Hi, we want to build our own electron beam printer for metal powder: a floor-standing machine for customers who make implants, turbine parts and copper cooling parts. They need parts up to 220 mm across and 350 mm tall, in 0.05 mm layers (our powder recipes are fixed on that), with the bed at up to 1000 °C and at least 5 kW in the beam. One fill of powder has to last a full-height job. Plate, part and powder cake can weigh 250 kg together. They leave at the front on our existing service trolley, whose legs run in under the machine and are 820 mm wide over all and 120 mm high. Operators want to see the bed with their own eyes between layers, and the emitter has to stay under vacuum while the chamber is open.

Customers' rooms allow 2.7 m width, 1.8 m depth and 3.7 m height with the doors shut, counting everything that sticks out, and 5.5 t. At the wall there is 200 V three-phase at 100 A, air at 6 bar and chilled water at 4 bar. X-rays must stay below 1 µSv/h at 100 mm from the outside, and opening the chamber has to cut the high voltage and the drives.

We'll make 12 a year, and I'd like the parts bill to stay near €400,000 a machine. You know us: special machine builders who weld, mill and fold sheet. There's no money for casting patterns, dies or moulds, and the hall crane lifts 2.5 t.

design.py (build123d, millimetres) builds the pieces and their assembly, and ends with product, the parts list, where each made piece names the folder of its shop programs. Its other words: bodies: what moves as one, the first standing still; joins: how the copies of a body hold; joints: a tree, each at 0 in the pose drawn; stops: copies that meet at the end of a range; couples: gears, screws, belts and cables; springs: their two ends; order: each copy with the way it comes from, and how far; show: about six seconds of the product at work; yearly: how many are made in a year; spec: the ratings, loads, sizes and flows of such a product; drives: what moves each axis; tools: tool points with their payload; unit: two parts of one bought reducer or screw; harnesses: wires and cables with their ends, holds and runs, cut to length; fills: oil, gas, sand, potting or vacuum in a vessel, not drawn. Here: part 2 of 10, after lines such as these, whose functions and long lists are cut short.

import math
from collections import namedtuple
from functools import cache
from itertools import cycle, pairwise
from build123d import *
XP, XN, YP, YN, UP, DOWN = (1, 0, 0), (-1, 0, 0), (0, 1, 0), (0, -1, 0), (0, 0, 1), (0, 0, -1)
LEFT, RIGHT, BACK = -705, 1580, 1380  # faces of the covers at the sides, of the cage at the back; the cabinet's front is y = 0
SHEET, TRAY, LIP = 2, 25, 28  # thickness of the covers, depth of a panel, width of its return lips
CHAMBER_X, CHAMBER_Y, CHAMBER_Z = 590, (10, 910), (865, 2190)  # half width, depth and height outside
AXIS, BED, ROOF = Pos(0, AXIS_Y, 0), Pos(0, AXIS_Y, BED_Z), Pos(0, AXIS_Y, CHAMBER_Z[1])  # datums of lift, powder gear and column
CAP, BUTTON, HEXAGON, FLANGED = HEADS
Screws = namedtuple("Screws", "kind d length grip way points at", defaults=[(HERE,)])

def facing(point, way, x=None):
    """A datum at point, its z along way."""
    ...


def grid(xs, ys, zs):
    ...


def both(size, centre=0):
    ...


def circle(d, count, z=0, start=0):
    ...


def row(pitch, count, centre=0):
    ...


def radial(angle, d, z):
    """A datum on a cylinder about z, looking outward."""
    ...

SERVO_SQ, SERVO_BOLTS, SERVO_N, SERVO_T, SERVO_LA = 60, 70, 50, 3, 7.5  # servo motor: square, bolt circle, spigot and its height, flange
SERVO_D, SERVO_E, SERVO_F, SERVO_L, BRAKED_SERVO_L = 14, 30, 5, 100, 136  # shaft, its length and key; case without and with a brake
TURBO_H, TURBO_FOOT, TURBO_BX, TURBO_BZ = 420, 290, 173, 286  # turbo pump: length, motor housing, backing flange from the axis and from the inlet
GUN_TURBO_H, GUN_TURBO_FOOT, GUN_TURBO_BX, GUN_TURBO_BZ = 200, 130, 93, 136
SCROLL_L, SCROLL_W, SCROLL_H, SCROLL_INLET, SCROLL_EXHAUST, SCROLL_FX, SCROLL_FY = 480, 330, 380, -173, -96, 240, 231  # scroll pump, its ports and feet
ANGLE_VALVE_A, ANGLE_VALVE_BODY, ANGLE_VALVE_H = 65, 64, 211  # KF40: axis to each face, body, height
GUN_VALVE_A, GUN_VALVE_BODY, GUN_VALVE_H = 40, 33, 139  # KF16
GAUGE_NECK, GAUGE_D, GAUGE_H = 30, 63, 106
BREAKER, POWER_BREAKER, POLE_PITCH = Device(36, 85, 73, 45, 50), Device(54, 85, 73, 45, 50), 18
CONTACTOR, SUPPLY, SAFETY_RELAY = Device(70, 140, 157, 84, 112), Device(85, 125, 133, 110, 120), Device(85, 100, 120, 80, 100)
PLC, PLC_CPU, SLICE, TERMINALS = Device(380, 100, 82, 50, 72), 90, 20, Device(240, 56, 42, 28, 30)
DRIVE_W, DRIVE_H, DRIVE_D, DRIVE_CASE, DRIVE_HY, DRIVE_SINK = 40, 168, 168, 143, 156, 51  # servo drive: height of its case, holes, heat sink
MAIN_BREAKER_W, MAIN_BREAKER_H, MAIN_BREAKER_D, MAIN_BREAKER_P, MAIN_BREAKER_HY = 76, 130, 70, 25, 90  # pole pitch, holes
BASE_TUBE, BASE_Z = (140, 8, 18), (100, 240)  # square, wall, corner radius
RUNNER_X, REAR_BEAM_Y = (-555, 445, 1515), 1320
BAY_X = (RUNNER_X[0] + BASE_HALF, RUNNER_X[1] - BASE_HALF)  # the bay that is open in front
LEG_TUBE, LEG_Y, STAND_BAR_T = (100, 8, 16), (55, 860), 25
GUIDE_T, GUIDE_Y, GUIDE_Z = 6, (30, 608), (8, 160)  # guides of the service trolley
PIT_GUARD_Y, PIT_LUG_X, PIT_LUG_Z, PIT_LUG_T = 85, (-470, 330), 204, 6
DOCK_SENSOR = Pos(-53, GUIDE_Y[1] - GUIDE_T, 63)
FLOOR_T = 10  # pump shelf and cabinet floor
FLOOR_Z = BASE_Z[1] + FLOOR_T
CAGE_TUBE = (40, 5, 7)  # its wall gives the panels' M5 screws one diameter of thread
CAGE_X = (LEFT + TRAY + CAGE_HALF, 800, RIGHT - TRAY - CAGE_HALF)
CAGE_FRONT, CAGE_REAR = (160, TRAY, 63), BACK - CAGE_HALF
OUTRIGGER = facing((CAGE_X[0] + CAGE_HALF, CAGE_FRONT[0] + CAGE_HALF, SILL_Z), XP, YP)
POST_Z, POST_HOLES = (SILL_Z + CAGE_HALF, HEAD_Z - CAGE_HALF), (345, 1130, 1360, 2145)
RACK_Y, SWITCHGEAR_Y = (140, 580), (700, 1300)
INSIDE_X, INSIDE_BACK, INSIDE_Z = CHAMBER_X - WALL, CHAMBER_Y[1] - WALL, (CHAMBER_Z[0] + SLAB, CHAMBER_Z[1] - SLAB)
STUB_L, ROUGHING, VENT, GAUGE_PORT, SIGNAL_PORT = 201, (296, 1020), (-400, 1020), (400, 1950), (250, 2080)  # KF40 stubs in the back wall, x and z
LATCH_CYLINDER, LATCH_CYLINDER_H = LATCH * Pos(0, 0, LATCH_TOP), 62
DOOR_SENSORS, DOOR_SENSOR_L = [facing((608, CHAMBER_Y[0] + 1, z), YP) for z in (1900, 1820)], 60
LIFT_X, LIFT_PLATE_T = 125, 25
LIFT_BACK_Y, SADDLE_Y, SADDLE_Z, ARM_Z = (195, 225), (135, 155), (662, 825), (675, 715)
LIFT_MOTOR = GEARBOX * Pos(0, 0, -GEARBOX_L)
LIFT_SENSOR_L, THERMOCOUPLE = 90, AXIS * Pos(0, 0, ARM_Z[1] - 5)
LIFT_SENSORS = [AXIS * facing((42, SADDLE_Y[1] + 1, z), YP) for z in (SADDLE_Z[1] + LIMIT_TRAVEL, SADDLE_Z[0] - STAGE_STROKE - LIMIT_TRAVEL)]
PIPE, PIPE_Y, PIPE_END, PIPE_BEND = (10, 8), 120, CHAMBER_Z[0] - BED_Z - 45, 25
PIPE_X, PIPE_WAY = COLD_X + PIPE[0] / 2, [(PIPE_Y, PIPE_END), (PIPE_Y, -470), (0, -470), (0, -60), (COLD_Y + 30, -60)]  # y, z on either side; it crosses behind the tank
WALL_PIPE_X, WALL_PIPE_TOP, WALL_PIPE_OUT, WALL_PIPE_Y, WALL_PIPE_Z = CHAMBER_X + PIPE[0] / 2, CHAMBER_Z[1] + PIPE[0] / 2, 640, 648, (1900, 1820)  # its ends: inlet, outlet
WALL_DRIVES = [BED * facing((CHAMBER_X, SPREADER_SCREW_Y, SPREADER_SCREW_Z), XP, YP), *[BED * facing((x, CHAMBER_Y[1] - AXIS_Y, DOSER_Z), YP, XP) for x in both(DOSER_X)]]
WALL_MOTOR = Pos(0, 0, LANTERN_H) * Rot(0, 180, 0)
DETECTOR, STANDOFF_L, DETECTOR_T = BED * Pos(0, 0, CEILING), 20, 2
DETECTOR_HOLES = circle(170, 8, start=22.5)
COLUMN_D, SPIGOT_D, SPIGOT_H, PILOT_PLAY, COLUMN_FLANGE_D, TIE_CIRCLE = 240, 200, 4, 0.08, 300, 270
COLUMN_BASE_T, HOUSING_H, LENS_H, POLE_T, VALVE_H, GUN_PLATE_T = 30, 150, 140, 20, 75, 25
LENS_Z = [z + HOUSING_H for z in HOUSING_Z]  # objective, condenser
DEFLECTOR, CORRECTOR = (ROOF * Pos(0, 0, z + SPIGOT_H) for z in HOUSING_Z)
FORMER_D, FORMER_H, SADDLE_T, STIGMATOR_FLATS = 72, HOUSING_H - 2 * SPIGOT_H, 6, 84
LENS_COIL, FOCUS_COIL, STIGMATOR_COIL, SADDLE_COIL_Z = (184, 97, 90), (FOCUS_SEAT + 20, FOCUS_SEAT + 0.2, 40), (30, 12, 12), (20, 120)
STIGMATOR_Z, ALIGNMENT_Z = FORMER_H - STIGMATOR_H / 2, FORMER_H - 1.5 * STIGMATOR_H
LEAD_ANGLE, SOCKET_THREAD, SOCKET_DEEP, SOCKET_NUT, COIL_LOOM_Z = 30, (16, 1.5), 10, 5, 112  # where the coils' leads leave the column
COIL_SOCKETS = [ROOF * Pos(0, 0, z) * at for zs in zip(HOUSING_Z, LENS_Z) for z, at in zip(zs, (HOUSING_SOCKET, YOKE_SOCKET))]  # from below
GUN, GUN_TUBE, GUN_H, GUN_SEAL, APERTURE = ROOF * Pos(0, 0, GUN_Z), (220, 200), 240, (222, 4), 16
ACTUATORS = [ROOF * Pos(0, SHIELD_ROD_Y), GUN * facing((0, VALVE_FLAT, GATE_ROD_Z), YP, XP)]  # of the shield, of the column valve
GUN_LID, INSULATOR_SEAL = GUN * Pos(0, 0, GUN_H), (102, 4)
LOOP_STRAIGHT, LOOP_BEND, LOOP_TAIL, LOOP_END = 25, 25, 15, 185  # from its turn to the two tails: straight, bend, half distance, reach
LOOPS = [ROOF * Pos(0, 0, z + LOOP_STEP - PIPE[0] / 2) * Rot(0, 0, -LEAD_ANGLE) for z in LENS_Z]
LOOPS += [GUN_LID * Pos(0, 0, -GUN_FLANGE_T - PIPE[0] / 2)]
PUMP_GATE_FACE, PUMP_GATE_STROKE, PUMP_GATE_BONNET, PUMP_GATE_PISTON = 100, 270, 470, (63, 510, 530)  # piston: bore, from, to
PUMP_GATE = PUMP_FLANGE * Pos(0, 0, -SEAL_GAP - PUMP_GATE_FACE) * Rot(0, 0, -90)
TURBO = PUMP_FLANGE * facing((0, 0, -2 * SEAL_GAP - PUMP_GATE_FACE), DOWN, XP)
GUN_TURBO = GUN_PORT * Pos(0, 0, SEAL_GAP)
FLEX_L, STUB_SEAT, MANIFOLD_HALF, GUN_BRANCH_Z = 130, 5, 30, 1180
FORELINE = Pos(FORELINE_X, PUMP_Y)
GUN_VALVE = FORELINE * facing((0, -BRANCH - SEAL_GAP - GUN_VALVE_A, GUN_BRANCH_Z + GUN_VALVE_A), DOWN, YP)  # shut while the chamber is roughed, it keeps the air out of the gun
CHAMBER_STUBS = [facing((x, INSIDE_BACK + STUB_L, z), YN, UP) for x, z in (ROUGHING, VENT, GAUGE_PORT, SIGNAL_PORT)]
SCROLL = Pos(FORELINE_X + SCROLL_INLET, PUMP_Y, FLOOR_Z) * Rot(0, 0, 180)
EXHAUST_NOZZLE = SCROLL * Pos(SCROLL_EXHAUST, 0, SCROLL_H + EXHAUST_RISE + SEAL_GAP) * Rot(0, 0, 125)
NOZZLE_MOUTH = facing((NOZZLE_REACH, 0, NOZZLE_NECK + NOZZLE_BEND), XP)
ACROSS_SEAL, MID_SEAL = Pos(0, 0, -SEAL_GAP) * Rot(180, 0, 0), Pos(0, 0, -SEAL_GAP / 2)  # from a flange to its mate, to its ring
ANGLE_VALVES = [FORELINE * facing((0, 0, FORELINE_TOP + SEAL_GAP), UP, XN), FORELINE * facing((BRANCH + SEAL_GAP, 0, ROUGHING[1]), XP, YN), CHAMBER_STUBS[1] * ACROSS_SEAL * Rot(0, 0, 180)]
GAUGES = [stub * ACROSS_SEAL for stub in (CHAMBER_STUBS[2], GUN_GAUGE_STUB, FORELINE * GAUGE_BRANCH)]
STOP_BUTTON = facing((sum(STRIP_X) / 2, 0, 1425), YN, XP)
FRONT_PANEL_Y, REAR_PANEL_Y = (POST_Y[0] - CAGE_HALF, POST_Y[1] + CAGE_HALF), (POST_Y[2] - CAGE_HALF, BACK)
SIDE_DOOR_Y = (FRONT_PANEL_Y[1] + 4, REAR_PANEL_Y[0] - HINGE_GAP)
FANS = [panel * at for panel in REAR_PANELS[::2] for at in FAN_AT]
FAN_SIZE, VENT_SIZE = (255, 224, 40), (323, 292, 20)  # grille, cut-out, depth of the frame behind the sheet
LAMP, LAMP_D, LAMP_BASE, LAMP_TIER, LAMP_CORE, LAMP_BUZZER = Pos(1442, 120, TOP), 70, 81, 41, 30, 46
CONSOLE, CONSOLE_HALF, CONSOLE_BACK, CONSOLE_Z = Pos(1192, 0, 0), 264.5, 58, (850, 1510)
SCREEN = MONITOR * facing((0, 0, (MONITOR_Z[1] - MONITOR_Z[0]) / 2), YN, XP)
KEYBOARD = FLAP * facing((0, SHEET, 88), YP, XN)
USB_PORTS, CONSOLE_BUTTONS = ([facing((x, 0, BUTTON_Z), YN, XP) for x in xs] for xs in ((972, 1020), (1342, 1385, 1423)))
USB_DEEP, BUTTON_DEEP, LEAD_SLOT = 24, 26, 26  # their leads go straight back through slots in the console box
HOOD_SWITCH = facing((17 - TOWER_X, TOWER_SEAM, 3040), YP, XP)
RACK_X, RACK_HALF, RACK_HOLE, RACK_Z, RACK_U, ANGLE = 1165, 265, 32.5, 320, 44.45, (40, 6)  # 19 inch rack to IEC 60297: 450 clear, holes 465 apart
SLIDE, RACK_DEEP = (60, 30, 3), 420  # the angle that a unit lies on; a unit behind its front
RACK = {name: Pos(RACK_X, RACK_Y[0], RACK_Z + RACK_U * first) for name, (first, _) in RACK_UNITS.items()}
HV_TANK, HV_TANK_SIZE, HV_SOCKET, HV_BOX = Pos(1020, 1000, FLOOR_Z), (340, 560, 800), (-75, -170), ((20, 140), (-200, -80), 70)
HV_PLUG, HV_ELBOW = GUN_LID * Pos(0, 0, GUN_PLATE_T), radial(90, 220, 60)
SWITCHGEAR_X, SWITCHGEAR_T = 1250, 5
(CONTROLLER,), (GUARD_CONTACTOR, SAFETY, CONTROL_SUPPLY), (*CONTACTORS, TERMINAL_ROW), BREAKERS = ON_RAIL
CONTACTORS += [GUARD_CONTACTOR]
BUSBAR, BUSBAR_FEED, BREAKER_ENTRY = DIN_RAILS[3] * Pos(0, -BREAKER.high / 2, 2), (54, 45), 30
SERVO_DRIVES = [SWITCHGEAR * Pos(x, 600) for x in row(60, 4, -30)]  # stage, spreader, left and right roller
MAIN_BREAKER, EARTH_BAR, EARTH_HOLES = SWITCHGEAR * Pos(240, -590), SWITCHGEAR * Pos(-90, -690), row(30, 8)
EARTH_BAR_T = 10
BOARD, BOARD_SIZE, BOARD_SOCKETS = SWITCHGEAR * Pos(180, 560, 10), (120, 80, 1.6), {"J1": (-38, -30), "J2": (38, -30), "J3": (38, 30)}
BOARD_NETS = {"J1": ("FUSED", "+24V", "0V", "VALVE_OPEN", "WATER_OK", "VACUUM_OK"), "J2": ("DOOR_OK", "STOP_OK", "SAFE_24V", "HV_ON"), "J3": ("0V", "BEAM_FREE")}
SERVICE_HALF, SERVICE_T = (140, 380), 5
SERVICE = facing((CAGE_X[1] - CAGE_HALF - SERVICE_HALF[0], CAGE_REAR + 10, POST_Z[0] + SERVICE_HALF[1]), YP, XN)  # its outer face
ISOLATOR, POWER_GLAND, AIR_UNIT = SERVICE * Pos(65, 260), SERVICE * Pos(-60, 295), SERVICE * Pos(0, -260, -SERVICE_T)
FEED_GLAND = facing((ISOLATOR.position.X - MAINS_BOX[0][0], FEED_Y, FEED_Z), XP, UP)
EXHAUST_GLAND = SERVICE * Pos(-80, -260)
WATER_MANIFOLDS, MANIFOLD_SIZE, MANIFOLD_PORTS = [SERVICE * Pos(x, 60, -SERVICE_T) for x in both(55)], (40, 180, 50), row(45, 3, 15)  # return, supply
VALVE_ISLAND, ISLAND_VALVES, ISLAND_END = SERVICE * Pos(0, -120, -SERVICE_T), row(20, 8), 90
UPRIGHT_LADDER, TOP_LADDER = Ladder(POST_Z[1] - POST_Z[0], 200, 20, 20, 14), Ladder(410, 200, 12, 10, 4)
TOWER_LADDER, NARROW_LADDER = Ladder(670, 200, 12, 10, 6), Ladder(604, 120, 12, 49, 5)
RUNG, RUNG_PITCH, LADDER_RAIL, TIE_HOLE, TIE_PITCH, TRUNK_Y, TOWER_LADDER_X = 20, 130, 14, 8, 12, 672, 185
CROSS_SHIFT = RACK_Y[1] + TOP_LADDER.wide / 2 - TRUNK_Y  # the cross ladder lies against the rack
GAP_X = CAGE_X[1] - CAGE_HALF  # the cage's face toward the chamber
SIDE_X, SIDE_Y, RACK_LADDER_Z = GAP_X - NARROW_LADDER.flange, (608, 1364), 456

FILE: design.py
LADDERS = {
    "upright": ("Upright ladder-1", UPRIGHT_LADDER, facing((GAP_X, TRUNK_Y, POST_Z[0]), XN, UP)),
    "cross": ("Top ladder-1", TOP_LADDER, Pos(GAP_X + UPRIGHT_LADDER.flange, TRUNK_Y + CROSS_SHIFT, 2130)),
    "roof": ("Top ladder-2", TOP_LADDER, Pos(TOWER_LADDER_X, TRUNK_Y, CHAMBER_Z[1] + TOP_LADDER.flange)),
    "tower": ("Tower ladder-1", TOWER_LADDER, facing((TOWER_LADDER_X, TRUNK_Y, CHAMBER_Z[1] + TOWER_LADDER.length), XP, DOWN)),
    "front": ("Narrow ladder-1", NARROW_LADDER, facing((SIDE_X, SIDE_Y[0], 1600), XN, YN)),
    "upper": ("Narrow ladder-2", NARROW_LADDER, facing((SIDE_X, SIDE_Y[1], 1880), XN, YN)),
    "lower": ("Narrow ladder-3", NARROW_LADDER, facing((SIDE_X, SIDE_Y[1], 600), XN, YN)),
    "rack foot": ("Narrow ladder-4", NARROW_LADDER, facing((RACK_X + RACK_HALF - NARROW_LADDER.flange, RACK_Y[1] + NARROW_LADDER.wide / 2, RACK_LADDER_Z), XN, UP)),
    "rack head": ("Narrow ladder-5", NARROW_LADDER, facing((RACK_X + RACK_HALF - NARROW_LADDER.flange, RACK_Y[1] + NARROW_LADDER.wide / 2, RACK_LADDER_Z + NARROW_LADDER.length), XN, UP)),
    "back right": ("Narrow ladder-6", NARROW_LADDER, facing((NARROW_LADDER.length, CHAMBER_Y[1] + NARROW_LADDER.flange, 1360), YP, XN)),
    "back left": ("Narrow ladder-7", NARROW_LADDER, facing((0, CHAMBER_Y[1] + NARROW_LADDER.flange, 1360), YP, XN)),
    "lift": ("Narrow ladder-8", NARROW_LADDER, facing((36, LEG_Y[1] - LEG_TUBE[0] / 2 - NARROW_LADDER.flange, 600), YN, XP)),
}
MOUNT_H, FAN_MOUNT_X, DOOR_MOUNT_Z = 6, (-390, -170, 150, 470, 740, 1110), 2150
KEYBOARD_WAY = facing((1446, CONSOLE_BACK, 1078), YP)  # the keyboard's lead passes through the console box
CONSOLE_MOUNTS = ((1462, 1260, DOWN), (1300, 1170, XN), (1130, 1170, XN))  # behind the console box: x, z, way of the cables
MOUNTS = {  # weld-on bridges for single ties; x runs along the cables
    "feed angle": ("Rack angle-6", facing((SWITCHGEAR_X - 20, SWITCHGEAR_Y[1], 915), YP, XP)),
    "fan riser": ("Rack angle-6", facing((SWITCHGEAR_X - 20, SWITCHGEAR_Y[1], 1900), YP, UP)),
    "rack rear": ("Rack angle-4", facing((RACK_X + RACK_HALF - 20, RACK_Y[1], 1900), YP, UP)),
    "rack side": ("Rack angle-4", facing((RACK_X + RACK_HALF, RACK_Y[1] - 20, DOOR_MOUNT_Z), XP, YN)),
    "rack front": ("Rack angle-2", facing((RACK_X + RACK_HALF, RACK_Y[0] + 20, DOOR_MOUNT_Z), XP, YN)),
    "door post": ("Post-1", facing((CAGE_X[2] - 10, CAGE_FRONT[2], 2050), YN, DOWN)),
    **{f"fan {k}": ("Rear head rail-1", facing((x, CAGE_REAR - 8, POST_Z[1]), DOWN, XP)) for k, x in enumerate(FAN_MOUNT_X, 1)},
    "tank hose": ("Lift back plate-1", AXIS * facing((-LIFT_X, sum(LIFT_BACK_Y) / 2, 660), XN, YN)),
    "thermocouple": ("Lift back plate-1", AXIS * facing((LIFT_X, sum(LIFT_BACK_Y) / 2, 450), XP, YN)),
    "dock": ("Lift back plate-1", AXIS * facing((LIFT_X, sum(LIFT_BACK_Y) / 2, 280), XP, DOWN)),
    "coax": ("Chamber back wall-1", facing((500, CHAMBER_Y[1], SIGNAL_PORT[1]), YP, XN)),
    "foreline gauge": ("Chamber back wall-1", facing((550, CHAMBER_Y[1], GUN_BRANCH_Z), YP, XN)),
    "lower limit": ("Lift cheek-2", AXIS * facing((LIFT_X - 30, 280, 430), XN, DOWN)),
    "gun gauge": ("Gun floor-1", GUN * Rot(0, 0, LEAD_ANGLE) * facing((TIE_CIRCLE / 2 + 5, 0, GUN_PLATE_T), UP, YP)),
    "ceiling": ("Chamber roof-1", facing((90, 680, INSIDE_Z[1]), DOWN, YP)),
    "hood switch": ("Gun floor-1", GUN * Rot(0, 0, 180 - LEAD_ANGLE) * facing((TIE_CIRCLE / 2 + 5, 0, GUN_PLATE_T), UP, YP)),
    "turbo hoses": ("Foreline manifold-1", FORELINE * facing((0, MANIFOLD_HALF, 1110), YP, XN)),
    "door": ("Console box-1", facing((1462, CONSOLE_BACK + SHEET, 1400), YP, DOWN)),
    **{f"console {k}": ("Console box-1", facing((x, CONSOLE_BACK + SHEET, z), YP, way)) for k, (x, z, way) in enumerate(CONSOLE_MOUNTS, 1)},
    "keyboard": ("Console box-1", facing((1440, CONSOLE_BACK, 1020), YN, DOWN)),
    "earth feed": ("Rack angle-6", facing((SWITCHGEAR_X - 20, SWITCHGEAR_Y[1], 680), YP, DOWN)),
    "left plate": ("Chamber roof-1", facing((-50, 620, INSIDE_Z[1]), DOWN, XN)),
    "right plate": ("Chamber roof-1", facing((160, 520, INSIDE_Z[1]), DOWN, YN)),
    "chamber earth": ("Chamber back wall-1", facing((480, CHAMBER_Y[1], 1000), YP, UP)),
}
# to the earth bar, from the mains, to the chamber; on it
EARTH_STUDS = [*[SERVICE * facing((x, y, -SERVICE_T), DOWN, way) for x, y, way in ((85, 190, YN), (70, 355, YN), (110, 120, XP))], facing((480, CHAMBER_Y[1], 1100), YP, XP)]
STRAP_Z = (520, 760)
STRAP_STUDS = {  # a strap bonds each door of the cabinet to its hinge post; y is the way the wire leaves
    "Post-1": facing((CAGE_X[2] - 7, CAGE_FRONT[2], STRAP_Z[1]), YN, XN), "Cabinet door-1": facing((RIGHT - 80, SHEET, STRAP_Z[0]), YP, XN),
    "Post-3": facing((CAGE_X[2], REAR_PANEL_Y[0], STRAP_Z[1]), YN, XN), "Side door-1": facing((RIGHT - SHEET, SIDE_DOOR_Y[1] - 50, STRAP_Z[0]), XN, YN),
}
EARTH_STUDS += STRAP_STUDS.values()

# ---- Air and water ports
LATCH_PORTS = [facing((0, 20, z), YP) for z in (8, 54)]
ACTUATOR_PORTS = [radial(0, 46, z) for z in (121, 215)]
PUMP_GATE_PORTS = [Pos(0, y, PUMP_GATE_FACE / 2 + 42) for y in (PUMP_GATE_PISTON[1] - 10, PUMP_GATE_PISTON[2] + PUMP_GATE_STROKE + 10)]
CHECK_VALVE, CHECK_VALVE_L = ACTUATORS[0] * ACTUATOR_PORTS[0], 26  # without pilot air it holds the shield up
AIR_PORTS = {
    **dict(zip(("bolt open", "bolt shut"), [LATCH_CYLINDER * at for at in LATCH_PORTS])),
    "shield up": CHECK_VALVE * Pos(0, 0, CHECK_VALVE_L), "shield down": ACTUATORS[0] * ACTUATOR_PORTS[1],
    **dict(zip(("column open", "column shut"), [ACTUATORS[1] * at for at in ACTUATOR_PORTS])),
    **dict(zip(("gate open", "gate shut"), [PUMP_GATE * at for at in PUMP_GATE_PORTS])),
    **dict(zip(("foreline", "roughing", "vent"), [at * Pos(0, 0, ANGLE_VALVE_H) for at in ANGLE_VALVES])),
    "gun foreline": GUN_VALVE * Pos(0, 0, GUN_VALVE_H),
}
ISLAND_PORTS = [facing((x, y, -57), DOWN) for k, x in enumerate(ISLAND_VALVES) for y in both(12)[:2 if k < 4 else 1]]
TURBO_WATER = [Pos(x, -80, TURBO_H) for x in both(40)]
MANIFOLD_OUTLETS = [[at * facing((0, y, -MANIFOLD_SIZE[2]), DOWN, XN) for y in MANIFOLD_PORTS] for at in WATER_MANIFOLDS]
CIRCUITS, FLOW_SWITCHES, FLOW_SWITCH_D, FLOW_SWITCH_L = ("column", "turbo", "tank"), MANIFOLD_OUTLETS[0], 26, 55  # each circuit returns through a switch of its own
THERMOSTATS, THERMOSTAT_STUD, THERMOSTAT_H = {"gun heat": GUN_LID * Pos(103, 0, GUN_PLATE_T), "wall heat": facing((CHAMBER_X, 400, 2020), XP)}, (6, 8), 14
WATER_PORTS = {
    **{f"{name} return": at * Pos(0, 0, FLOW_SWITCH_L) for name, at in zip(CIRCUITS, FLOW_SWITCHES)}, **{f"{name} supply": at for name, at in zip(CIRCUITS, MANIFOLD_OUTLETS[1])},
    "turbo outlet": TURBO * TURBO_WATER[0], "turbo inlet": TURBO * TURBO_WATER[1],
}
PIPE_UNIONS = [*[BED * facing((x, PIPE_Y, PIPE_END), DOWN) for x in both(PIPE_X)], *[at * facing((LOOP_END, y, 0), XP, UP) for at in LOOPS for y in both(LOOP_TAIL)]]
PIPE_UNIONS += [facing((WALL_PIPE_OUT, WALL_PIPE_Y, z), XP, UP) for z in WALL_PIPE_Z]
UNION_ENDS = ("tank inlet", "tank outlet", "objective outlet", "objective inlet", "condenser inlet", "condenser outlet", "gun inlet", "gun outlet", "wall inlet", "wall outlet")
AIR_FITTING, WATER_FITTING, UNION_HALF = (6, 12, 18), (10, 17, 24), 21  # hose, across flats, height

# ---- Every end of a wire, cable or hose; the bought units take their sockets from here
Plug = namedtuple("Plug", "wide high deep stands")  # the socket, a round collar if it has no height; how far the plug stands out of it
PLUGS = {
    "M8": Plug(8, 0, 7, 30), "M12": Plug(12, 0, 9, 40), "M17": Plug(17, 0, 10, 52), "M23": Plug(23, 0, 12, 64),
    "M40": Plug(40, 0, 16, 90), "BNC": Plug(10, 0, 8, 28), "SMA": Plug(6.4, 0, 5, 14),
    "D-sub": Plug(17, 8, 6, 34), "RJ45": Plug(12, 11, 13, 22), "USB-A": Plug(12.5, 5, 12, 24), "USB-B": Plug(8.5, 8, 9, 24), "HDMI": Plug(14, 4.5, 9, 30), "LC": Plug(5, 7, 10, 34),
    "C13": Plug(24, 16, 17, 44), "barrel": Plug(6, 6, 9.5, 24), "JST": Plug(7.5, 5.5, 2, 3), "pluggable": Plug(21, 9, 8, 10),
}
BARE_ENDS = {"ferrule": 5, "screw": 2, "solder": 1, "ring": 11}  # the free wire starts so far from such an end
ENTRY_DEEP = 3  # from a terminal's funnel to its cage
End = namedtuple("End", "on by at pins pitch", defaults=(0, 0))  # at: z is the way out, x the row of pins; pins: their number or their names
SENSOR_PINS, MAINS_PINS = (1, 3, 4, 2), ("L", "N", "PE")  # IEC 60947-5-2, IEC 60320
COIL_PINS = ((1, 2), (2, 1))  # the current enters a winding at its start, or at its finish for the other pole
AXES = ("stage", "spreader", "left roller", "right roller")
MOTORS = [("Lift motor case-1", LIFT_MOTOR, BRAKED_SERVO_L), *[(f"Wall motor case-{k}", at * WALL_MOTOR, SERVO_L) for k, at in enumerate(WALL_DRIVES, 1)]]
COILS = ("deflector", "objective", "corrector", "condenser")
OUTGOING = ("inverter", "backup", "lenses", "amplifier", "turbos", "scroll")  # groups of the terminal row
FLOW_ENDS = [f"{name} flow" for name in CIRCUITS]
FIELD = ("door bolt", "shield", "column valve", "pump gate", "chamber gauge", "gun gauge", "upper limit", "lower limit", "dock", "thermocouple", "valves", "foreline gauge", *FLOW_ENDS, *THERMOSTATS)
FAN_ENDS, CONSOLE_ENDS = [f"fan {k + 1}" for k in range(len(FANS))], ("lamp", "monitor", "start", "reset", "power lamp")
SLICES = (*FIELD, *FAN_ENDS, *CONSOLE_ENDS, "safety relay")  # two cables to a slice of the controller
GUARDS = ("door", "second door", "hood")  # their switches go to the safety relay


def entry(on, device, x, y, z, pins, pitch, across=XP, by="ferrule"):
    """Terminals in the upper or lower face of a device on the mounting plate."""
    return End(on, by, device * facing((x, y, z), (0, y, 0), across), pins, pitch)


def rear(unit, by, x, z, pins=0):
    """A socket in the back of a rack unit."""
    return End(f"{unit}-1", by, RACK[unit] * facing((x, RACK_DEEP, z), YP, XP), pins)


ENDS = {
    # service plate
    "mains": End(None, "open", POWER_GLAND * facing((0, 0, 60), DOWN)),
    "exhaust": End(None, "open", EXHAUST_GLAND * facing((0, 0, 60), DOWN)),
    "mains cores": End(None, "strip", POWER_GLAND * facing((0, 0, -40), DOWN)),
    "feed start": End(None, "strip", FEED_GLAND * facing((0, 0, -30), DOWN)),
    "feed end": End(None, "strip", FEED_GLAND * Pos(0, 0, 330)),
    "exhaust nozzle": End("Exhaust nozzle-1", "fitting", EXHAUST_NOZZLE * NOZZLE_MOUTH),
    "isolator line": End("Isolator-1", "screw", ISOLATOR * facing((0, 25, -90), DOWN, XP), 3, MAIN_BREAKER_P),
    "isolator load": End("Isolator-1", "screw", ISOLATOR * facing((0, -25, -90), DOWN, XP), 3, MAIN_BREAKER_P),
    **{f"earth stud {k}": End(f"Earth stud-{k}", "ring M8", at * facing((0, 0, 3), YP, UP)) for k, at in enumerate(EARTH_STUDS, 1)},
    "valves": End("Valve island-1", "D-sub 9", VALVE_ISLAND * facing((-ISLAND_END, 20, -25), DOWN, YP)),
    **{f"{name} flow": End(f"Flow switch-{k}", "M12 4", at * radial(0, FLOW_SWITCH_D, 28), SENSOR_PINS) for k, (name, at) in enumerate(zip(CIRCUITS, FLOW_SWITCHES), 1)},
    "air outlet": End("Air unit-1", "fitting", AIR_UNIT * facing((42, 0, -28), XP), 8),
    "air inlet": End("Valve island-1", "fitting", VALVE_ISLAND * facing((ISLAND_END, -40, -16), YN), 8),
    "dump valve": End("Valve island-1", "M8 3", VALVE_ISLAND * facing((ISLAND_END, 24, -57), DOWN), SENSOR_PINS),
    "pilot valve": End("Valve island-1", "fitting", VALVE_ISLAND * facing((ISLAND_END, -12, -57), DOWN), AIR_FITTING[0]),
    "pilot": End("Check valve-1", "fitting", CHECK_VALVE * facing((26, 0, CHECK_VALVE_L / 2), XP), AIR_FITTING[0]),
    **{f"{name} valve": End("Valve island-1", "fitting", VALVE_ISLAND * at, AIR_FITTING[0]) for name, at in zip(AIR_PORTS, ISLAND_PORTS)},
    **{name: End(f"Air fitting-{k}", "fitting", at * Pos(0, 0, AIR_FITTING[2])) for k, (name, at) in enumerate(AIR_PORTS.items(), 1)},
    **{name: End(f"Water fitting-{k}", "fitting", at * Pos(0, 0, WATER_FITTING[2])) for k, (name, at) in enumerate(WATER_PORTS.items(), 1)},
    **{name: End(f"Pipe union-{k}", "fitting", at * Pos(0, 0, UNION_HALF)) for k, (name, at) in enumerate(zip(UNION_ENDS, PIPE_UNIONS), 1)},
    # mounting plate
    "main line": entry("Main breaker-1", MAIN_BREAKER, 0, MAIN_BREAKER_H / 2, 32, 3, MAIN_BREAKER_P, by="screw"),
    "main load": entry("Main breaker-1", MAIN_BREAKER, 0, -MAIN_BREAKER_H / 2, 32, 3, MAIN_BREAKER_P, by="screw"),
    "busbar": entry("Comb busbar-1", BUSBAR, BUSBAR_FEED[0], -BUSBAR_FEED[1], BREAKER_ENTRY, 3, MAIN_BREAKER_P, by="screw"),
    **{f"{name} breaker": entry(f"{name.capitalize()} breaker-1", at, 0, BREAKER.high / 2, BREAKER_ENTRY, 3, POLE_PITCH) for name, at in zip(("inverter", "drive"), BREAKERS)},
    **{f"{name} breaker": entry(f"Branch breaker-{k}", at, 0, BREAKER.high / 2, BREAKER_ENTRY, 2, POLE_PITCH)
       for k, (name, at) in enumerate(zip((*OUTGOING[1:], "supply"), BREAKERS[2:]), 1)},
    **{f"{name} contactor {part}": entry(f"Contactor-{k}", at, x, side * CONTACTOR.high / 2, z, pins, pitch) for k, (name, at) in enumerate(zip(("inverter", "drive", "guard"), CONTACTORS), 1)
       for part, x, side, z, pins, pitch in (("line", 0, -1, 28, 3, 22), ("load", 0, 1, 28, 3, 22), ("coil", -15, 1, 58, 4, 6))},
    **{f"{name} {part}": entry("Terminal row-1", TERMINAL_ROW, x, side * TERMINALS.high / 2, 18, 4, 8)
       for name, x in zip(OUTGOING, row(40, 6)) for part, side in (("feed", -1), ("terminals", 1))},
    **{f"{name} earth": entry("Terminal row-1", TERMINAL_ROW, x, TERMINALS.high / 2, 18, 1, 8) for name, x in (("drive", -80), ("supply", 0), ("control", 40))},
    "supply line": entry("Control supply-1", CONTROL_SUPPLY, -7.5, -SUPPLY.high / 2, 40, 3, 7.5),
    "supply load": entry("Control supply-1", CONTROL_SUPPLY, -7.5, SUPPLY.high / 2, 40, 2, 7.5),
    "supply bond": entry("Control supply-1", CONTROL_SUPPLY, 32.5, -SUPPLY.high / 2, 40, 1, 7.5),  # its second 0 V terminal
    **{f"safety {name}": entry("Safety relay-1", SAFETY, x, side * SAFETY_RELAY.high / 2, z, pins, 5, UP)
       for name, x, side, z, pins in (("stop", -2.5, 1, 35, 4), ("door", -2.5, 1, 60, 4), ("second door", -2.5, 1, 85, 4), ("hood", 17.5, 1, 85, 4), ("gun plug", 17.5, 1, 50, 2),
                                      ("dump valve", 17.5, 1, 65, 2), ("relay", 37.5, 1, 40, 4), ("contactor", -22.5, 1, 58, 4), ("outputs", -22.5, -1, 40, 7), ("torque off", 17.5, -1, 40, 3))},
    **{f"{name} slice": entry("Controller-1", CONTROLLER, PLC_CPU - PLC.wide / 2 + SLICE * (k // 2 + 0.5), -PLC.high / 2, (22, 54)[k % 2], 9, 3.5, UP) for k, name in enumerate(SLICES)},
    "controller supply": entry("Controller-1", CONTROLLER, -130, -PLC.high / 2, 40, 2, 5, UP),
    "brake slice": entry("Controller-1", CONTROLLER, 130, PLC.high / 2, 40, 8, 3.5, UP),
    "board slice": entry("Controller-1", CONTROLLER, 170, PLC.high / 2, 40, 8, 3.5, UP),
    **{f"controller {name}": End("Controller-1", "RJ45", CONTROLLER * Pos(x, 0, PLC.deep)) for name, x in (("network", -170), ("bus", -145))},
    **{f"board {ref}": End("Interlock board-1", ref, BOARD * Pos(x, y, 21)) for ref, (x, y) in BOARD_SOCKETS.items()},
    **{f"earth bar {k}": End("Earth bar-1", "ring M5", EARTH_BAR * facing((x, 0, EARTH_BAR_T), YP if k > 1 else YN, UP)) for k, x in enumerate(EARTH_HOLES[:-1], 1)},
    "earth bar feed": End("Earth bar-1", "ring M8", EARTH_BAR * facing((EARTH_HOLES[-1], 0, EARTH_BAR_T), YN, UP)),
    **{f"{axis} drive {part}": End(f"Servo drive-{k}", by, drive * at) for k, (axis, drive) in enumerate(zip(AXES, SERVO_DRIVES), 1) for part, by, at in (
        ("line", "pluggable 5.08 4", facing((0, -DRIVE_CASE / 2, 64), YN, XP)), ("brake", "pluggable 3.81 2", facing((0, -DRIVE_CASE / 2, 92), YN, XP)),
        ("motor", "pluggable 3.81 6", facing((0, DRIVE_CASE / 2, 85), YP, UP)), ("encoder", "D-sub 9", facing((0, DRIVE_CASE / 2, 135), YP, UP)),
        ("torque off", "pluggable 3.81 3", facing((0, -DRIVE_CASE / 2, 120), YN, XP)),
        ("bus in", "RJ45", Pos(0, -50, DRIVE_D)), ("bus out", "RJ45", Pos(0, 10, DRIVE_D)))},
    # rack and high voltage
    "inverter": rear("High-voltage inverter", "M40 4", 135, 70),
    "inverter output": rear("High-voltage inverter", "mould", -105, 130),
    "inverter feedback": rear("High-voltage inverter", "D-sub 9", -60, 130),
    "inverter link": rear("High-voltage inverter", "LC", 60, 220),
    "backup": rear("Backup supply", "C13", 135, 60, MAINS_PINS),
    **{f"backup outlet {k}": rear("Backup supply", "C13", 175, z, MAINS_PINS) for k, z in enumerate((105, 140), 1)},
    "lenses": rear("Lens supply", "C13", 135, 40, MAINS_PINS),
    "lenses link": rear("Lens supply", "D-sub 9", 60, 140),
    **{f"{name} current": rear("Lens supply", "M17 4", x, 90) for name, x in (("objective", -130), ("condenser", -185))},
    "stigmator current": rear("Lens supply", "M12 8", -20, 140),
    "stigmator input": rear("Deflection amplifier", "M12 8", -20, 60),
    "amplifier": rear("Deflection amplifier", "C13", 135, 40, MAINS_PINS),
    **{f"{name} current": rear("Deflection amplifier", by, x, 150) for name, by, x in (("deflector", "M17 4", -130), ("corrector", "M17 10", -185))},
    **{f"{name} input": rear("Deflection amplifier", "BNC", x, 215) for name, x in zip(("x", "y", "focus"), row(30, 3, -20))},
    **{f"{name} output": rear("Scan generator", "BNC", x, 45) for name, x in zip(("x", "y", "focus"), row(30, 3, -20))},
    **{f"channel {k}": rear("Scan generator", "BNC", x, z) for k, (x, _, z) in enumerate(grid((-185, -150), [0], (100, 135)), 1)},
    "scan generator": rear("Scan generator", "C13", 175, 150, MAINS_PINS),
    "scan fibre": rear("Scan generator", "LC", 50, 50),
    "scan link": rear("Scan generator", "D-sub 9", 90, 50),
    "scan blanking": rear("Scan generator", "M8 3", 90, 110, SENSOR_PINS),
    "scan network": rear("Scan generator", "RJ45", -60, 135),
    "computer": rear("Computer", "C13", 175, 50, MAINS_PINS),
    "computer scan": rear("Computer", "RJ45", -60, 45),
    "computer network": rear("Computer", "RJ45", 0, 100),
    "computer serial": rear("Computer", "D-sub 9", -80, 130),
    "computer video": rear("Computer", "HDMI", 40, 135),
    **{f"computer usb {k}": rear("Computer", "USB-A", x, 135) for k, x in enumerate(row(24, 4, 106), 1)},
    "turbos": rear("Turbo controller", "C13", 135, 140, MAINS_PINS),
    "turbos serial": rear("Turbo controller", "D-sub 9", -80, 50),
    "turbo drive": rear("Turbo controller", "M23 6", -175, 55),
    "gun turbo drive": rear("Turbo controller", "M17 6", -175, 125),
    "generator input": End("High-voltage tank-1", "mould", HV_TANK * facing((55, HV_BOX[1][0], HV_TANK_SIZE[2] + 40), YN)),
    "generator feedback": End("High-voltage tank-1", "D-sub 9", HV_TANK * facing((105, HV_BOX[1][0], HV_TANK_SIZE[2] + 40), YN, XP)),
    "generator output": End("High-voltage tank-1", "lead", HV_TANK * Pos(*HV_SOCKET, HV_TANK_SIZE[2] + 150)),
    "generator earth": End("High-voltage tank-1", "ring M8", HV_TANK * facing((HV_TANK_SIZE[0] / 2 - 4, -195, 250), UP, XP)),
    "gun": End("High-voltage plug-1", "lead", HV_PLUG * HV_ELBOW),
    "gun plug": End("High-voltage plug-1", "M8 3", HV_PLUG * radial(LEAD_ANGLE, 80, 60), SENSOR_PINS),
    # column
    **{name: End(f"Coil socket-{k}", "M17 10" if name == "corrector" else "M17 4", at * Pos(0, 0, SOCKET_NUT)) for k, (name, at) in enumerate(zip(COILS, COIL_SOCKETS), 1)},
    **{f"{name} leads": End(f"Coil socket-{k}", "lead", at * facing((0, 0, -SOCKET_DEEP), DOWN, XP), *((10, 1.4) if name == "corrector" else (4, 2.4)))
       for k, (name, at) in enumerate(zip(COILS, COIL_SOCKETS), 1)},
    **{f"{name} coil": End(f"Lens coil-{k}", "solder", ROOF * radial(LEAD_ANGLE, 150, z + POLE_T + LENS_COIL[2] + 2.5), 4, 3) for k, (name, z) in enumerate(zip(COILS[1::2], LENS_Z), 1)},
    **{f"{name.lower()} coil {k}": End(f"{name} deflection coil-{k}", "solder", DEFLECTOR * Rot(0, 0, angle + 180 * k) * facing((d / 2, 0, SADDLE_COIL_Z[1]), UP, YP), COIL_PINS[k - 1], 3)
       for name, angle, d in (("X", -90, FORMER_D + SADDLE_T), ("Y", -180, FORMER_D + 3 * SADDLE_T)) for k in (1, 2)},
    **{f"{name} coil {k + 1}": End(f"Corrector coil-{start + k}", "solder", CORRECTOR * radial(360 / count * k, STIGMATOR_FLATS + 2 * STIGMATOR_COIL[2], z), COIL_PINS[k // 2 % 2], 3)
       for name, start, count, z in (("stigmator", 1, 8, COIL_LOOM_Z), ("alignment", 9, 4, ALIGNMENT_Z + 10)) for k in range(count)},
    "focus coil": End("Focus coil-1", "solder", CORRECTOR * radial(LEAD_ANGLE, FOCUS_COIL[0], FOCUS_COIL[2]), 2, 3),
    **{name: End(f"Actuator case-{k}", "M8 3", at * radial(0, 46, 168), SENSOR_PINS) for k, (name, at) in enumerate(zip(("shield", "column valve"), ACTUATORS), 1)},
    "gun turbo": End("Gun turbo pump-1", "M17 6", GUN_TURBO * radial(-60, GUN_TURBO_FOOT, GUN_TURBO_H - 30)),
    # round the chamber
    **{name: End(f"Gauge head-{k}", "D-sub 9", at * Pos(0, 0, GAUGE_H)) for k, (name, at) in enumerate(zip(("chamber gauge", "gun gauge", "foreline gauge"), GAUGES), 1)},
    **{f"{axis} {part}": End(copy, by, at * facing((0, SERVO_SQ / 2, up - length), YP, XP)) for axis, (copy, at, length) in zip(AXES, MOTORS)
       for part, by, up in (("motor", "M17 6", 45), ("encoder", "M12 8", 9))},
    **{f"coax {k}": End("Signal feedthrough-1", "SMA", CHAMBER_STUBS[3] * ACROSS_SEAL * Pos(p)) for k, p in enumerate(circle(22, 4, 24, 45), 1)},
    "feedthrough pins": End("Signal feedthrough-1", "lead", CHAMBER_STUBS[3] * ACROSS_SEAL * facing((0, 0, 4), DOWN, XP), 4, 5),
    **{f"plate {k}": End(f"Detector plate-{k}", "ring M4", DETECTOR * facing((x, y, -STANDOFF_L - DETECTOR_T), (x, y, 0), DOWN)) for k, (x, y, _) in enumerate(DETECTOR_HOLES[::2], 1)},
    **{name: End(f"Thermostat-{k}", "M8 3", at * Pos(0, 0, THERMOSTAT_H), SENSOR_PINS) for k, (name, at) in enumerate(THERMOSTATS.items(), 1)},
    "turbo": End("Turbo pump-1", "M23 6", TURBO * radial(45, TURBO_FOOT, TURBO_H - 50)),
    "scroll": End("Scroll pump-1", "C13", SCROLL * facing((130, 0.3 * SCROLL_W, 190), YP, XP), MAINS_PINS),
    "pump gate": End("Pump gate body-1", "M8 3", PUMP_GATE * PUMP_GATE_PORTS[0] * Pos(0, 150), SENSOR_PINS),
    "door bolt": End("Latch cylinder-1", "M8 3", LATCH_CYLINDER * Pos(0, 0, LATCH_CYLINDER_H), SENSOR_PINS),
    **{name: End(f"Door sensor-{k}", "M12 4", at * Pos(0, 0, DOOR_SENSOR_L), SENSOR_PINS) for k, (name, at) in enumerate(zip(GUARDS, DOOR_SENSORS), 1)},
    "hood": End("Hood switch-1", "M8 4", HOOD_SWITCH * facing((8, 0, 32), XP), SENSOR_PINS),
    "stop": End("Stop contacts-1", "ferrule", STOP_BUTTON * facing((0, 0, -48), DOWN, YP), 4, 9),
    **{name: End(f"Lift sensor-{k}", "M12 4", at * Pos(0, 0, LIFT_SENSOR_L), SENSOR_PINS) for k, (name, at) in enumerate(zip(("upper limit", "lower limit"), LIFT_SENSORS), 1)},
    "dock": End("Dock sensor-1", "lead", DOCK_SENSOR * facing((26, 10, 0), XP)),
    "thermocouple": End("Thermocouple-1", "lead", THERMOCOUPLE * facing((25, 0, -50), XP)),

    **{f"fan {k}": End(f"Fan-{k}", "JST XH 2", at * facing((90, 0.2 - FAN_SIZE[1] / 2, 25), YN, XP)) for k, at in enumerate(FANS, 1)},
    # console
    "lamp": End("Lamp base-1", "lead", LAMP * facing((0, 0, -8), DOWN)),
    **{name: End("Monitor-1", by, SCREEN * facing((x, y, -42), DOWN, XP)) for name, by, x, y in (("monitor", "barrel", 141, -45), ("touch", "USB-B", 158, -45), ("video", "HDMI", 150, -28))},
    **{name: End(copy, "lead", at * facing((0, 0, -BUTTON_DEEP), DOWN, XP))
       for name, copy, at in zip(("start", "reset", "power lamp"), ("Start button-1", "Reset button-1", "Power lamp-1"), CONSOLE_BUTTONS)},
    **{f"usb {k}": End(f"USB socket-{k}", "lead", at * facing((0, 0, -USB_DEEP), DOWN, XP)) for k, at in enumerate(USB_PORTS, 1)},
    "keyboard": End("Keyboard-1", "lead", KEYBOARD * facing((-200, -50, 6), XN)),
}

# ---- The circuit: what joins which two ends. The nets take an end's pins in turn
Stock = namedtuple("Stock", "kind d colours", defaults=("",))
Link = namedtuple("Link", "stock a b nets amps", defaults=("", 0.1))
# DIN 47100, IEC 60947-5-2, HD 308
DATA_COLOURS, SENSOR_COLOURS, POWER_COLOURS = "white brown green yellow grey pink blue red black violet", "brown blue black white grey", "brown black grey white red blue"
WIRE_D = {0.75: 2.3, 1.5: 3, 2.5: 3.7, 6: 4.8, 16: 7.3, 50: 11.6}
POWER_WIRE, CONTROL_WIRE = ({mm2: Stock(f"{mm2} mm2", d, colour) for mm2, d in WIRE_D.items()} for colour in ("black", "blue"))  # EN 60204-1
COIL_WIRE, VACUUM_WIRE = Stock("0.75 mm2 PTFE", 1.8, "red"), Stock("0.25 mm2 PTFE", 1.2, "white")
EARTH_STRAP, BOND_WIRE = Stock("6 mm2 flex", WIRE_D[6], "green-yellow"), Stock("2.5 mm2", WIRE_D[2.5], "green-yellow")
SENSOR_CABLE = {cores: Stock(f"{cores}x0.34 cable", d, SENSOR_COLOURS) for cores, d in ((3, 4.7), (4, 5.2), (5, 5.6))}
TWIN_CABLE, FAN_CABLE, VALVE_CABLE = Stock("2x0.5 cable", 5, "red black"), Stock("2x0.25 cable", 4.2, "red black"), Stock("10x0.25 cable", 7, DATA_COLOURS)
THERMO_CABLE = Stock("2x0.25 flex cable, type N extension", 4.2, "pink white")  # IEC 60584-3
ANALOGUE_CABLE, DATA_CABLE = Stock("4x0.25 screened cable", 5.3, DATA_COLOURS), Stock("8x0.25 screened cable", 6.8, DATA_COLOURS)
COIL_CABLE, MOTOR_CABLE = Stock("4x0.75 screened cable", 6.9, POWER_COLOURS), Stock("6x0.75 screened cable", 8.1, POWER_COLOURS)
CORRECTOR_CABLE = Stock("10x0.34 screened cable", 8.1, DATA_COLOURS)
MAINS_CORD, INVERTER_CABLE, TANK_CABLE = Stock("3x1.5 cable", 7.1, "brown blue"), Stock("4x6 cable", 13.4, POWER_COLOURS), Stock("4x6 screened cable", 13.9, POWER_COLOURS)
SUPPLY_CABLE, GUN_CABLE = Stock("4x50 cable", 32, POWER_COLOURS), Stock("3x1.5 screened high-voltage cable 75 kV", 20, "white black red")
COAX, THIN_COAX, NETWORK, FIBRE, USB, HDMI = Stock("coax RG-58", 5), Stock("coax RG-316", 2.5), Stock("Cat6", 6), Stock("fibre", 3), Stock("USB cable", 4), Stock("HDMI cable", 6)
AIR_HOSE, AIR_MAIN, WATER_HOSE = Stock("PU hose 6x4", 6), Stock("PU hose 8x5.5", 8), Stock("PU hose 10x7", 10)
EXHAUST_HOSE = Stock("PU hose 32x25", 32)
BRANCH_AMPS = {"backup": 10, "lenses": 3, "amplifier": 8, "turbos": 5, "scroll": 3}  # at 200 V between two phases
DRIVE_AMPS = 2  # from each phase, for 400 W at the shaft
CORRECTOR_NETS = "QUAD_A_1 QUAD_A_5 QUAD_B_1 QUAD_B_5 ALIGN_X_1 ALIGN_X_3 ALIGN_Y_1 ALIGN_Y_3"


def nets(name, *signals):
    return " ".join(f"{name} {signal}".upper().replace(" ", "_") for signal in signals)


def phases(name):
    return nets(name, "L1", "L2", "L3")


def in_series(stock, source, name, coils, amps):
    """One current through these coils and back."""
    return [Link(stock, a, b, nets(name, k), amps) for k, (a, b) in enumerate(pairwise((source, *coils, source)), 1)]


LINKS = [
    # 200 V three-phase, 100 A: isolator, main breaker, busbar, branch breakers
    Link(SUPPLY_CABLE, "mains", "mains cores", phases("MAINS") + " PE", 100), Link(POWER_WIRE[50], "mains cores", "isolator line", phases("MAINS"), 100),
    Link(POWER_WIRE[50], "isolator load", "feed start", phases("ISOLATOR"), 100), Link(SUPPLY_CABLE, "feed start", "feed end", phases("ISOLATOR") + " PE", 100),
    Link(POWER_WIRE[50], "feed end", "main line", phases("ISOLATOR"), 100), Link(POWER_WIRE[50], "main load", "busbar", phases("BUS"), 100),
    *[Link(POWER_WIRE[50], a, b, "PE") for a, b in (("mains cores", "earth stud 2"), ("earth stud 1", "feed start"), ("feed end", "earth bar feed"))],
    Link(POWER_WIRE[16], "earth stud 3", "earth stud 4", "PE"), Link(POWER_WIRE[16], "earth bar 1", "generator earth", "PE"),
    *[Link(EARTH_STRAP, f"earth stud {k}", f"earth stud {k + 1}", "PE") for k in (5, 7)],
    *[link for k, (name, amps) in enumerate(BRANCH_AMPS.items(), 3) for link in (
        Link(POWER_WIRE[1.5], f"{name} breaker", f"{name} feed", nets(name, "L", "N"), amps), Link(POWER_WIRE[2.5], f"earth bar {k}", f"{name} feed", "PE"),
        Link(MAINS_CORD, f"{name} terminals", name, nets(name, "L", "N") + " PE", amps))],
    *[Link(MAINS_CORD, f"backup outlet {k}", name, "UPS_L UPS_N PE", 4) for k, name in enumerate(("scan generator", "computer"), 1)],
    # two contactors in series feed the inverter, whose tank gives 60 kV 100 mA, heater and grid to the gun
    Link(POWER_WIRE[6], "inverter breaker", "inverter contactor line", phases("K1"), 25), Link(POWER_WIRE[6], "inverter contactor load", "guard contactor line", phases("K3"), 25),
    Link(POWER_WIRE[6], "guard contactor load", "inverter feed", phases("INVERTER"), 25),
    Link(POWER_WIRE[6], "earth bar 2", "inverter feed", "PE"), Link(INVERTER_CABLE, "inverter terminals", "inverter", phases("INVERTER") + " PE", 25),
    Link(TANK_CABLE, "inverter output", "generator input", "PRIMARY_A PRIMARY_B HEATER_PRIMARY PE", 25),
    Link(DATA_CABLE, "inverter feedback", "generator feedback", " ".join(nets(name, "P", "N") for name in ("kv", "beam", "grid", "oil"))),
    Link(GUN_CABLE, "generator output", "gun", "CATHODE HEATER GRID", 10),
    # another feeds the servo drives, from one to the next; two more outputs of the safety relay hold their safe-torque-off inputs
    Link(POWER_WIRE[2.5], "drive breaker", "drive contactor line", phases("K2"), 4 * DRIVE_AMPS),
    Link(POWER_WIRE[1.5], "drive contactor load", "stage drive line", phases("DRIVES"), 4 * DRIVE_AMPS),
    Link(POWER_WIRE[1.5], "drive earth", "stage drive line", "PE"),
    *[Link(POWER_WIRE[1.5], f"{a} drive line", f"{b} drive line", phases("DRIVES") + " PE", DRIVE_AMPS * (3 - k)) for k, (a, b) in enumerate(pairwise(AXES))],
    *[Link(CONTROL_WIRE[0.75], a, b, "STO_1 STO_2 0V") for a, b in pairwise(("safety torque off", *[f"{axis} drive torque off" for axis in AXES]))],
    *[Link(NETWORK, a, f"{b} drive bus in") for a, b in zip(("controller bus", *[f"{axis} drive bus out" for axis in AXES]), AXES)],
    *[link for axis in AXES for link in (
        Link(MOTOR_CABLE, f"{axis} drive motor", f"{axis} motor", nets(axis, "U", "V", "W") + " PE " + nets(axis, *(("BRAKE_P", "BRAKE_N") if axis == "stage" else ("PTC_P", "PTC_N"))), 2.8),
        Link(DATA_CABLE, f"{axis} drive encoder", f"{axis} encoder", nets(axis, "5V", "GND", "DATA_P", "DATA_N", "CLOCK_P", "CLOCK_N", "CELL_P", "CELL_N")),
        Link(CONTROL_WIRE[0.75], "brake slice", f"{axis} drive brake", nets(axis, "24V", "0V"), 0.6))],
    # 24 V: controller, safety relay and interlock board; the stop button, either door sensor, the hood or the gun's plug drops all contactors and dumps the shield's air
    Link(POWER_WIRE[1.5], "supply breaker", "supply line", nets("supply", "L", "N"), 3), Link(POWER_WIRE[1.5], "supply earth", "supply line", "PE"),
    Link(CONTROL_WIRE[2.5], "supply load", "controller supply", "+24V 0V", 10), Link(CONTROL_WIRE[0.75], "safety relay slice", "safety relay", "+24V 0V SAFETY_RESET SAFETY_STATE", 1),
    Link(CONTROL_WIRE[0.75], "board slice", "board J1", " ".join(BOARD_NETS["J1"]), 0.5), Link(CONTROL_WIRE[0.75], "safety outputs", "board J2", " ".join(BOARD_NETS["J2"][:3]), 0.5),
    Link(CONTROL_WIRE[0.75], "board J2", "inverter contactor coil", "HV_ON", 0.3), Link(CONTROL_WIRE[0.75], "safety outputs", "drive contactor coil", "DRIVES_ON 0V LOOP_OUT", 0.6),
    Link(CONTROL_WIRE[0.75], "drive contactor coil", "inverter contactor coil", "0V LOOP", 0.3), Link(CONTROL_WIRE[0.75], "inverter contactor coil", "safety outputs", "LOOP_BACK"),
    Link(TWIN_CABLE, "board J3", "scan blanking", " ".join(BOARD_NETS["J3"])),
    Link(CONTROL_WIRE[0.75], "safety contactor", "guard contactor coil", nets("K3", "ON", "0V", "LOOP_OUT", "LOOP_BACK"), 0.3), Link(BOND_WIRE, "supply bond", "control earth", "PE"),
    Link(SENSOR_CABLE[4], "safety stop", "stop", nets("stop", 11, 12, 21, 22)), *[Link(SENSOR_CABLE[4], f"safety {name}", name, "+24V 0V " + nets(name, 1, 2)) for name in GUARDS],
    *[Link(FAN_CABLE, f"safety {name}", name, nets(name, "OUT", "BACK")) for name in ("gun plug", "dump valve")],
    # sensors, valves, fans and console
    *[Link(SENSOR_CABLE[3], f"{name} slice", name, "+24V " + nets(name, "IN", "OUT")) for name in ("door bolt", "shield", "column valve", "pump gate")],
    *[Link(SENSOR_CABLE[3], f"{name} slice", name, "+24V 0V " + nets(name, "ON")) for name in ("upper limit", "lower limit", "dock", *FLOW_ENDS)],
    *[Link(FAN_CABLE, f"{name} slice", name, "+24V " + nets(name, "OK")) for name in THERMOSTATS],
    *[Link(ANALOGUE_CABLE, f"{name} slice", name, "+24V 0V " + nets(name, "P", "N")) for name in ("chamber gauge", "gun gauge", "foreline gauge")],
    Link(THERMO_CABLE, "thermocouple slice", "thermocouple", nets("plate heat", "P", "N")),
    Link(VALVE_CABLE, "valves slice", "valves", nets("air", "bolt", "shield", "column", "gate", "foreline", "roughing", "vent", "gun foreline") + " 0V"),
    *[Link(FAN_CABLE, f"{name} slice", name, nets(name, "24V") + " 0V", 0.3) for name in (*FAN_ENDS, "power lamp")], Link(TWIN_CABLE, "monitor slice", "monitor", "MONITOR_24V 0V", 1.3),
    *[Link(SENSOR_CABLE[4], f"{name} slice", name, "+24V 0V " + nets(name, "KEY", "LAMP")) for name in ("start", "reset")],
    Link(SENSOR_CABLE[5], "lamp slice", "lamp", "GREEN 0V AMBER RED BUZZER"),
    # rack
    Link(NETWORK, "computer network", "controller network"), Link(NETWORK, "computer scan", "scan network"), Link(HDMI, "computer video", "video"),
    *[Link(USB, f"computer usb {k}", name, amps=0.5) for k, name in enumerate(("touch", "keyboard", "usb 1", "usb 2"), 1)],
    Link(ANALOGUE_CABLE, "computer serial", "turbos serial", nets("pumps", "A", "B", "GND")), Link(ANALOGUE_CABLE, "scan link", "lenses link", nets("optics", "A", "B", "GND")),
    Link(FIBRE, "scan fibre", "inverter link"), *[Link(COAX, f"{name} output", f"{name} input") for name in ("x", "y", "focus")],
    *[Link(MOTOR_CABLE, f"{name} drive", name, nets(name, "U", "V", "W") + " PE " + nets(name, "PTC_P", "PTC_N"), amps) for name, amps in (("turbo", 5), ("gun turbo", 2))],
    # column: the currents of stigmator and alignment pass through the amplifier into the corrector's cable
    *[Link(stock, a, b, nets(name, "P", "N", "PTC_P", "PTC_N"), 1.5) for name in COILS[1::2]
      for stock, a, b in ((COIL_CABLE, f"{name} current", name), (COIL_WIRE, f"{name} leads", f"{name} coil"))],
    Link(COIL_CABLE, "deflector current", "deflector", "X_1 X_3 Y_1 Y_3", 5),
    *[link for name in "xy" for link in in_series(COIL_WIRE, "deflector leads", name, [f"{name} coil {k}" for k in (1, 2)], 5)],
    Link(DATA_CABLE, "stigmator current", "stigmator input", CORRECTOR_NETS, 1),
    Link(CORRECTOR_CABLE, "corrector current", "corrector", CORRECTOR_NETS + " FOCUS_1 FOCUS_2", 2),
    *[link for first, name in enumerate(("quad a", "quad b"), 1) for link in in_series(VACUUM_WIRE, "corrector leads", name, [f"stigmator coil {k}" for k in range(first, 9, 2)], 1)],
    *in_series(VACUUM_WIRE, "corrector leads", "focus", ["focus coil"], 2),
    *[link for first, name in enumerate(("align x", "align y"), 1) for link in in_series(VACUUM_WIRE, "corrector leads", name, [f"alignment coil {k}" for k in (first, first + 2)], 1)],
    *[link for k in range(1, 5) for link in (Link(VACUUM_WIRE, "feedthrough pins", f"plate {k}", f"DETECTOR_{k}"), Link(THIN_COAX, f"channel {k}", f"coax {k}"))],
    # air at 6 bar, cooling water, the scroll pump's exhaust
    Link(AIR_MAIN, "air outlet", "air inlet"), *[Link(AIR_HOSE, f"{name} valve", name) for name in (*AIR_PORTS, "pilot")],
    *[Link(WATER_HOSE, f"{name} {a}", f"{name} {b}") for name in ("tank", "turbo") for a, b in (("supply", "inlet"), ("outlet", "return"))],
    Link(WATER_HOSE, "column supply", "objective inlet"), Link(WATER_HOSE, "objective outlet", "condenser inlet"),
    Link(WATER_HOSE, "condenser outlet", "gun inlet"), Link(WATER_HOSE, "gun outlet", "wall inlet"), Link(WATER_HOSE, "wall outlet", "column return"),
    Link(EXHAUST_HOSE, "exhaust nozzle", "exhaust"),
]

# ---- Every set of screws; the pieces take their holes from here
# Outside the vacuum, threads on drives, pumps, fans, hinges and locks are set with thread locker; inside they are dry and torqued
SCREWS = {
    "Left guide screw": Screws(BUTTON, 6, 12, GUIDE_T, XP, grid([BAY_X[0] + GUIDE_T], (200, 380, 560), [140])),
    "Right guide screw": Screws(BUTTON, 6, 12, GUIDE_T, XN, grid([BAY_X[1] - GUIDE_T], (200, 380, 560), [140])),
    "Trolley stop screw": Screws(BUTTON, 6, 12, GUIDE_T, YN, grid((BAY_X[0] + 26, BAY_X[1] - 26), [GUIDE_Y[1] - 2 * GUIDE_T], (41, 58))),
    "Dock sensor screw": Screws(BUTTON, 5, 16, GUIDE_T, YN, grid(both(17), [-GUIDE_T], [0]), [DOCK_SENSOR]),
    "Pit guard screw": Screws(BUTTON, 5, 8, SHEET, YN, grid(PIT_LUG_X, [PIT_GUARD_Y], [PIT_LUG_Z])),
    "Shelf screw": Screws(CAP, 6, 20, FLOOR_T, UP, grid((-400, 330), (922, 1300), [FLOOR_Z])),
    "Cage bolt": Screws(CAP, 8, 20, CAGE_TUBE[1], UP,
                        [(x, y, BASE_Z[1] + CAGE_TUBE[1]) for x, y in ((CAGE_X[1], 115), (CAGE_X[1], 530), (CAGE_X[1], 1290), (CAGE_X[2], 200), (CAGE_X[2], 700),
                            (CAGE_X[2], 1200), (RUNNER_X[0], CAGE_REAR), (100, CAGE_REAR), (RUNNER_X[0], OUTRIGGER.position.Y))]),
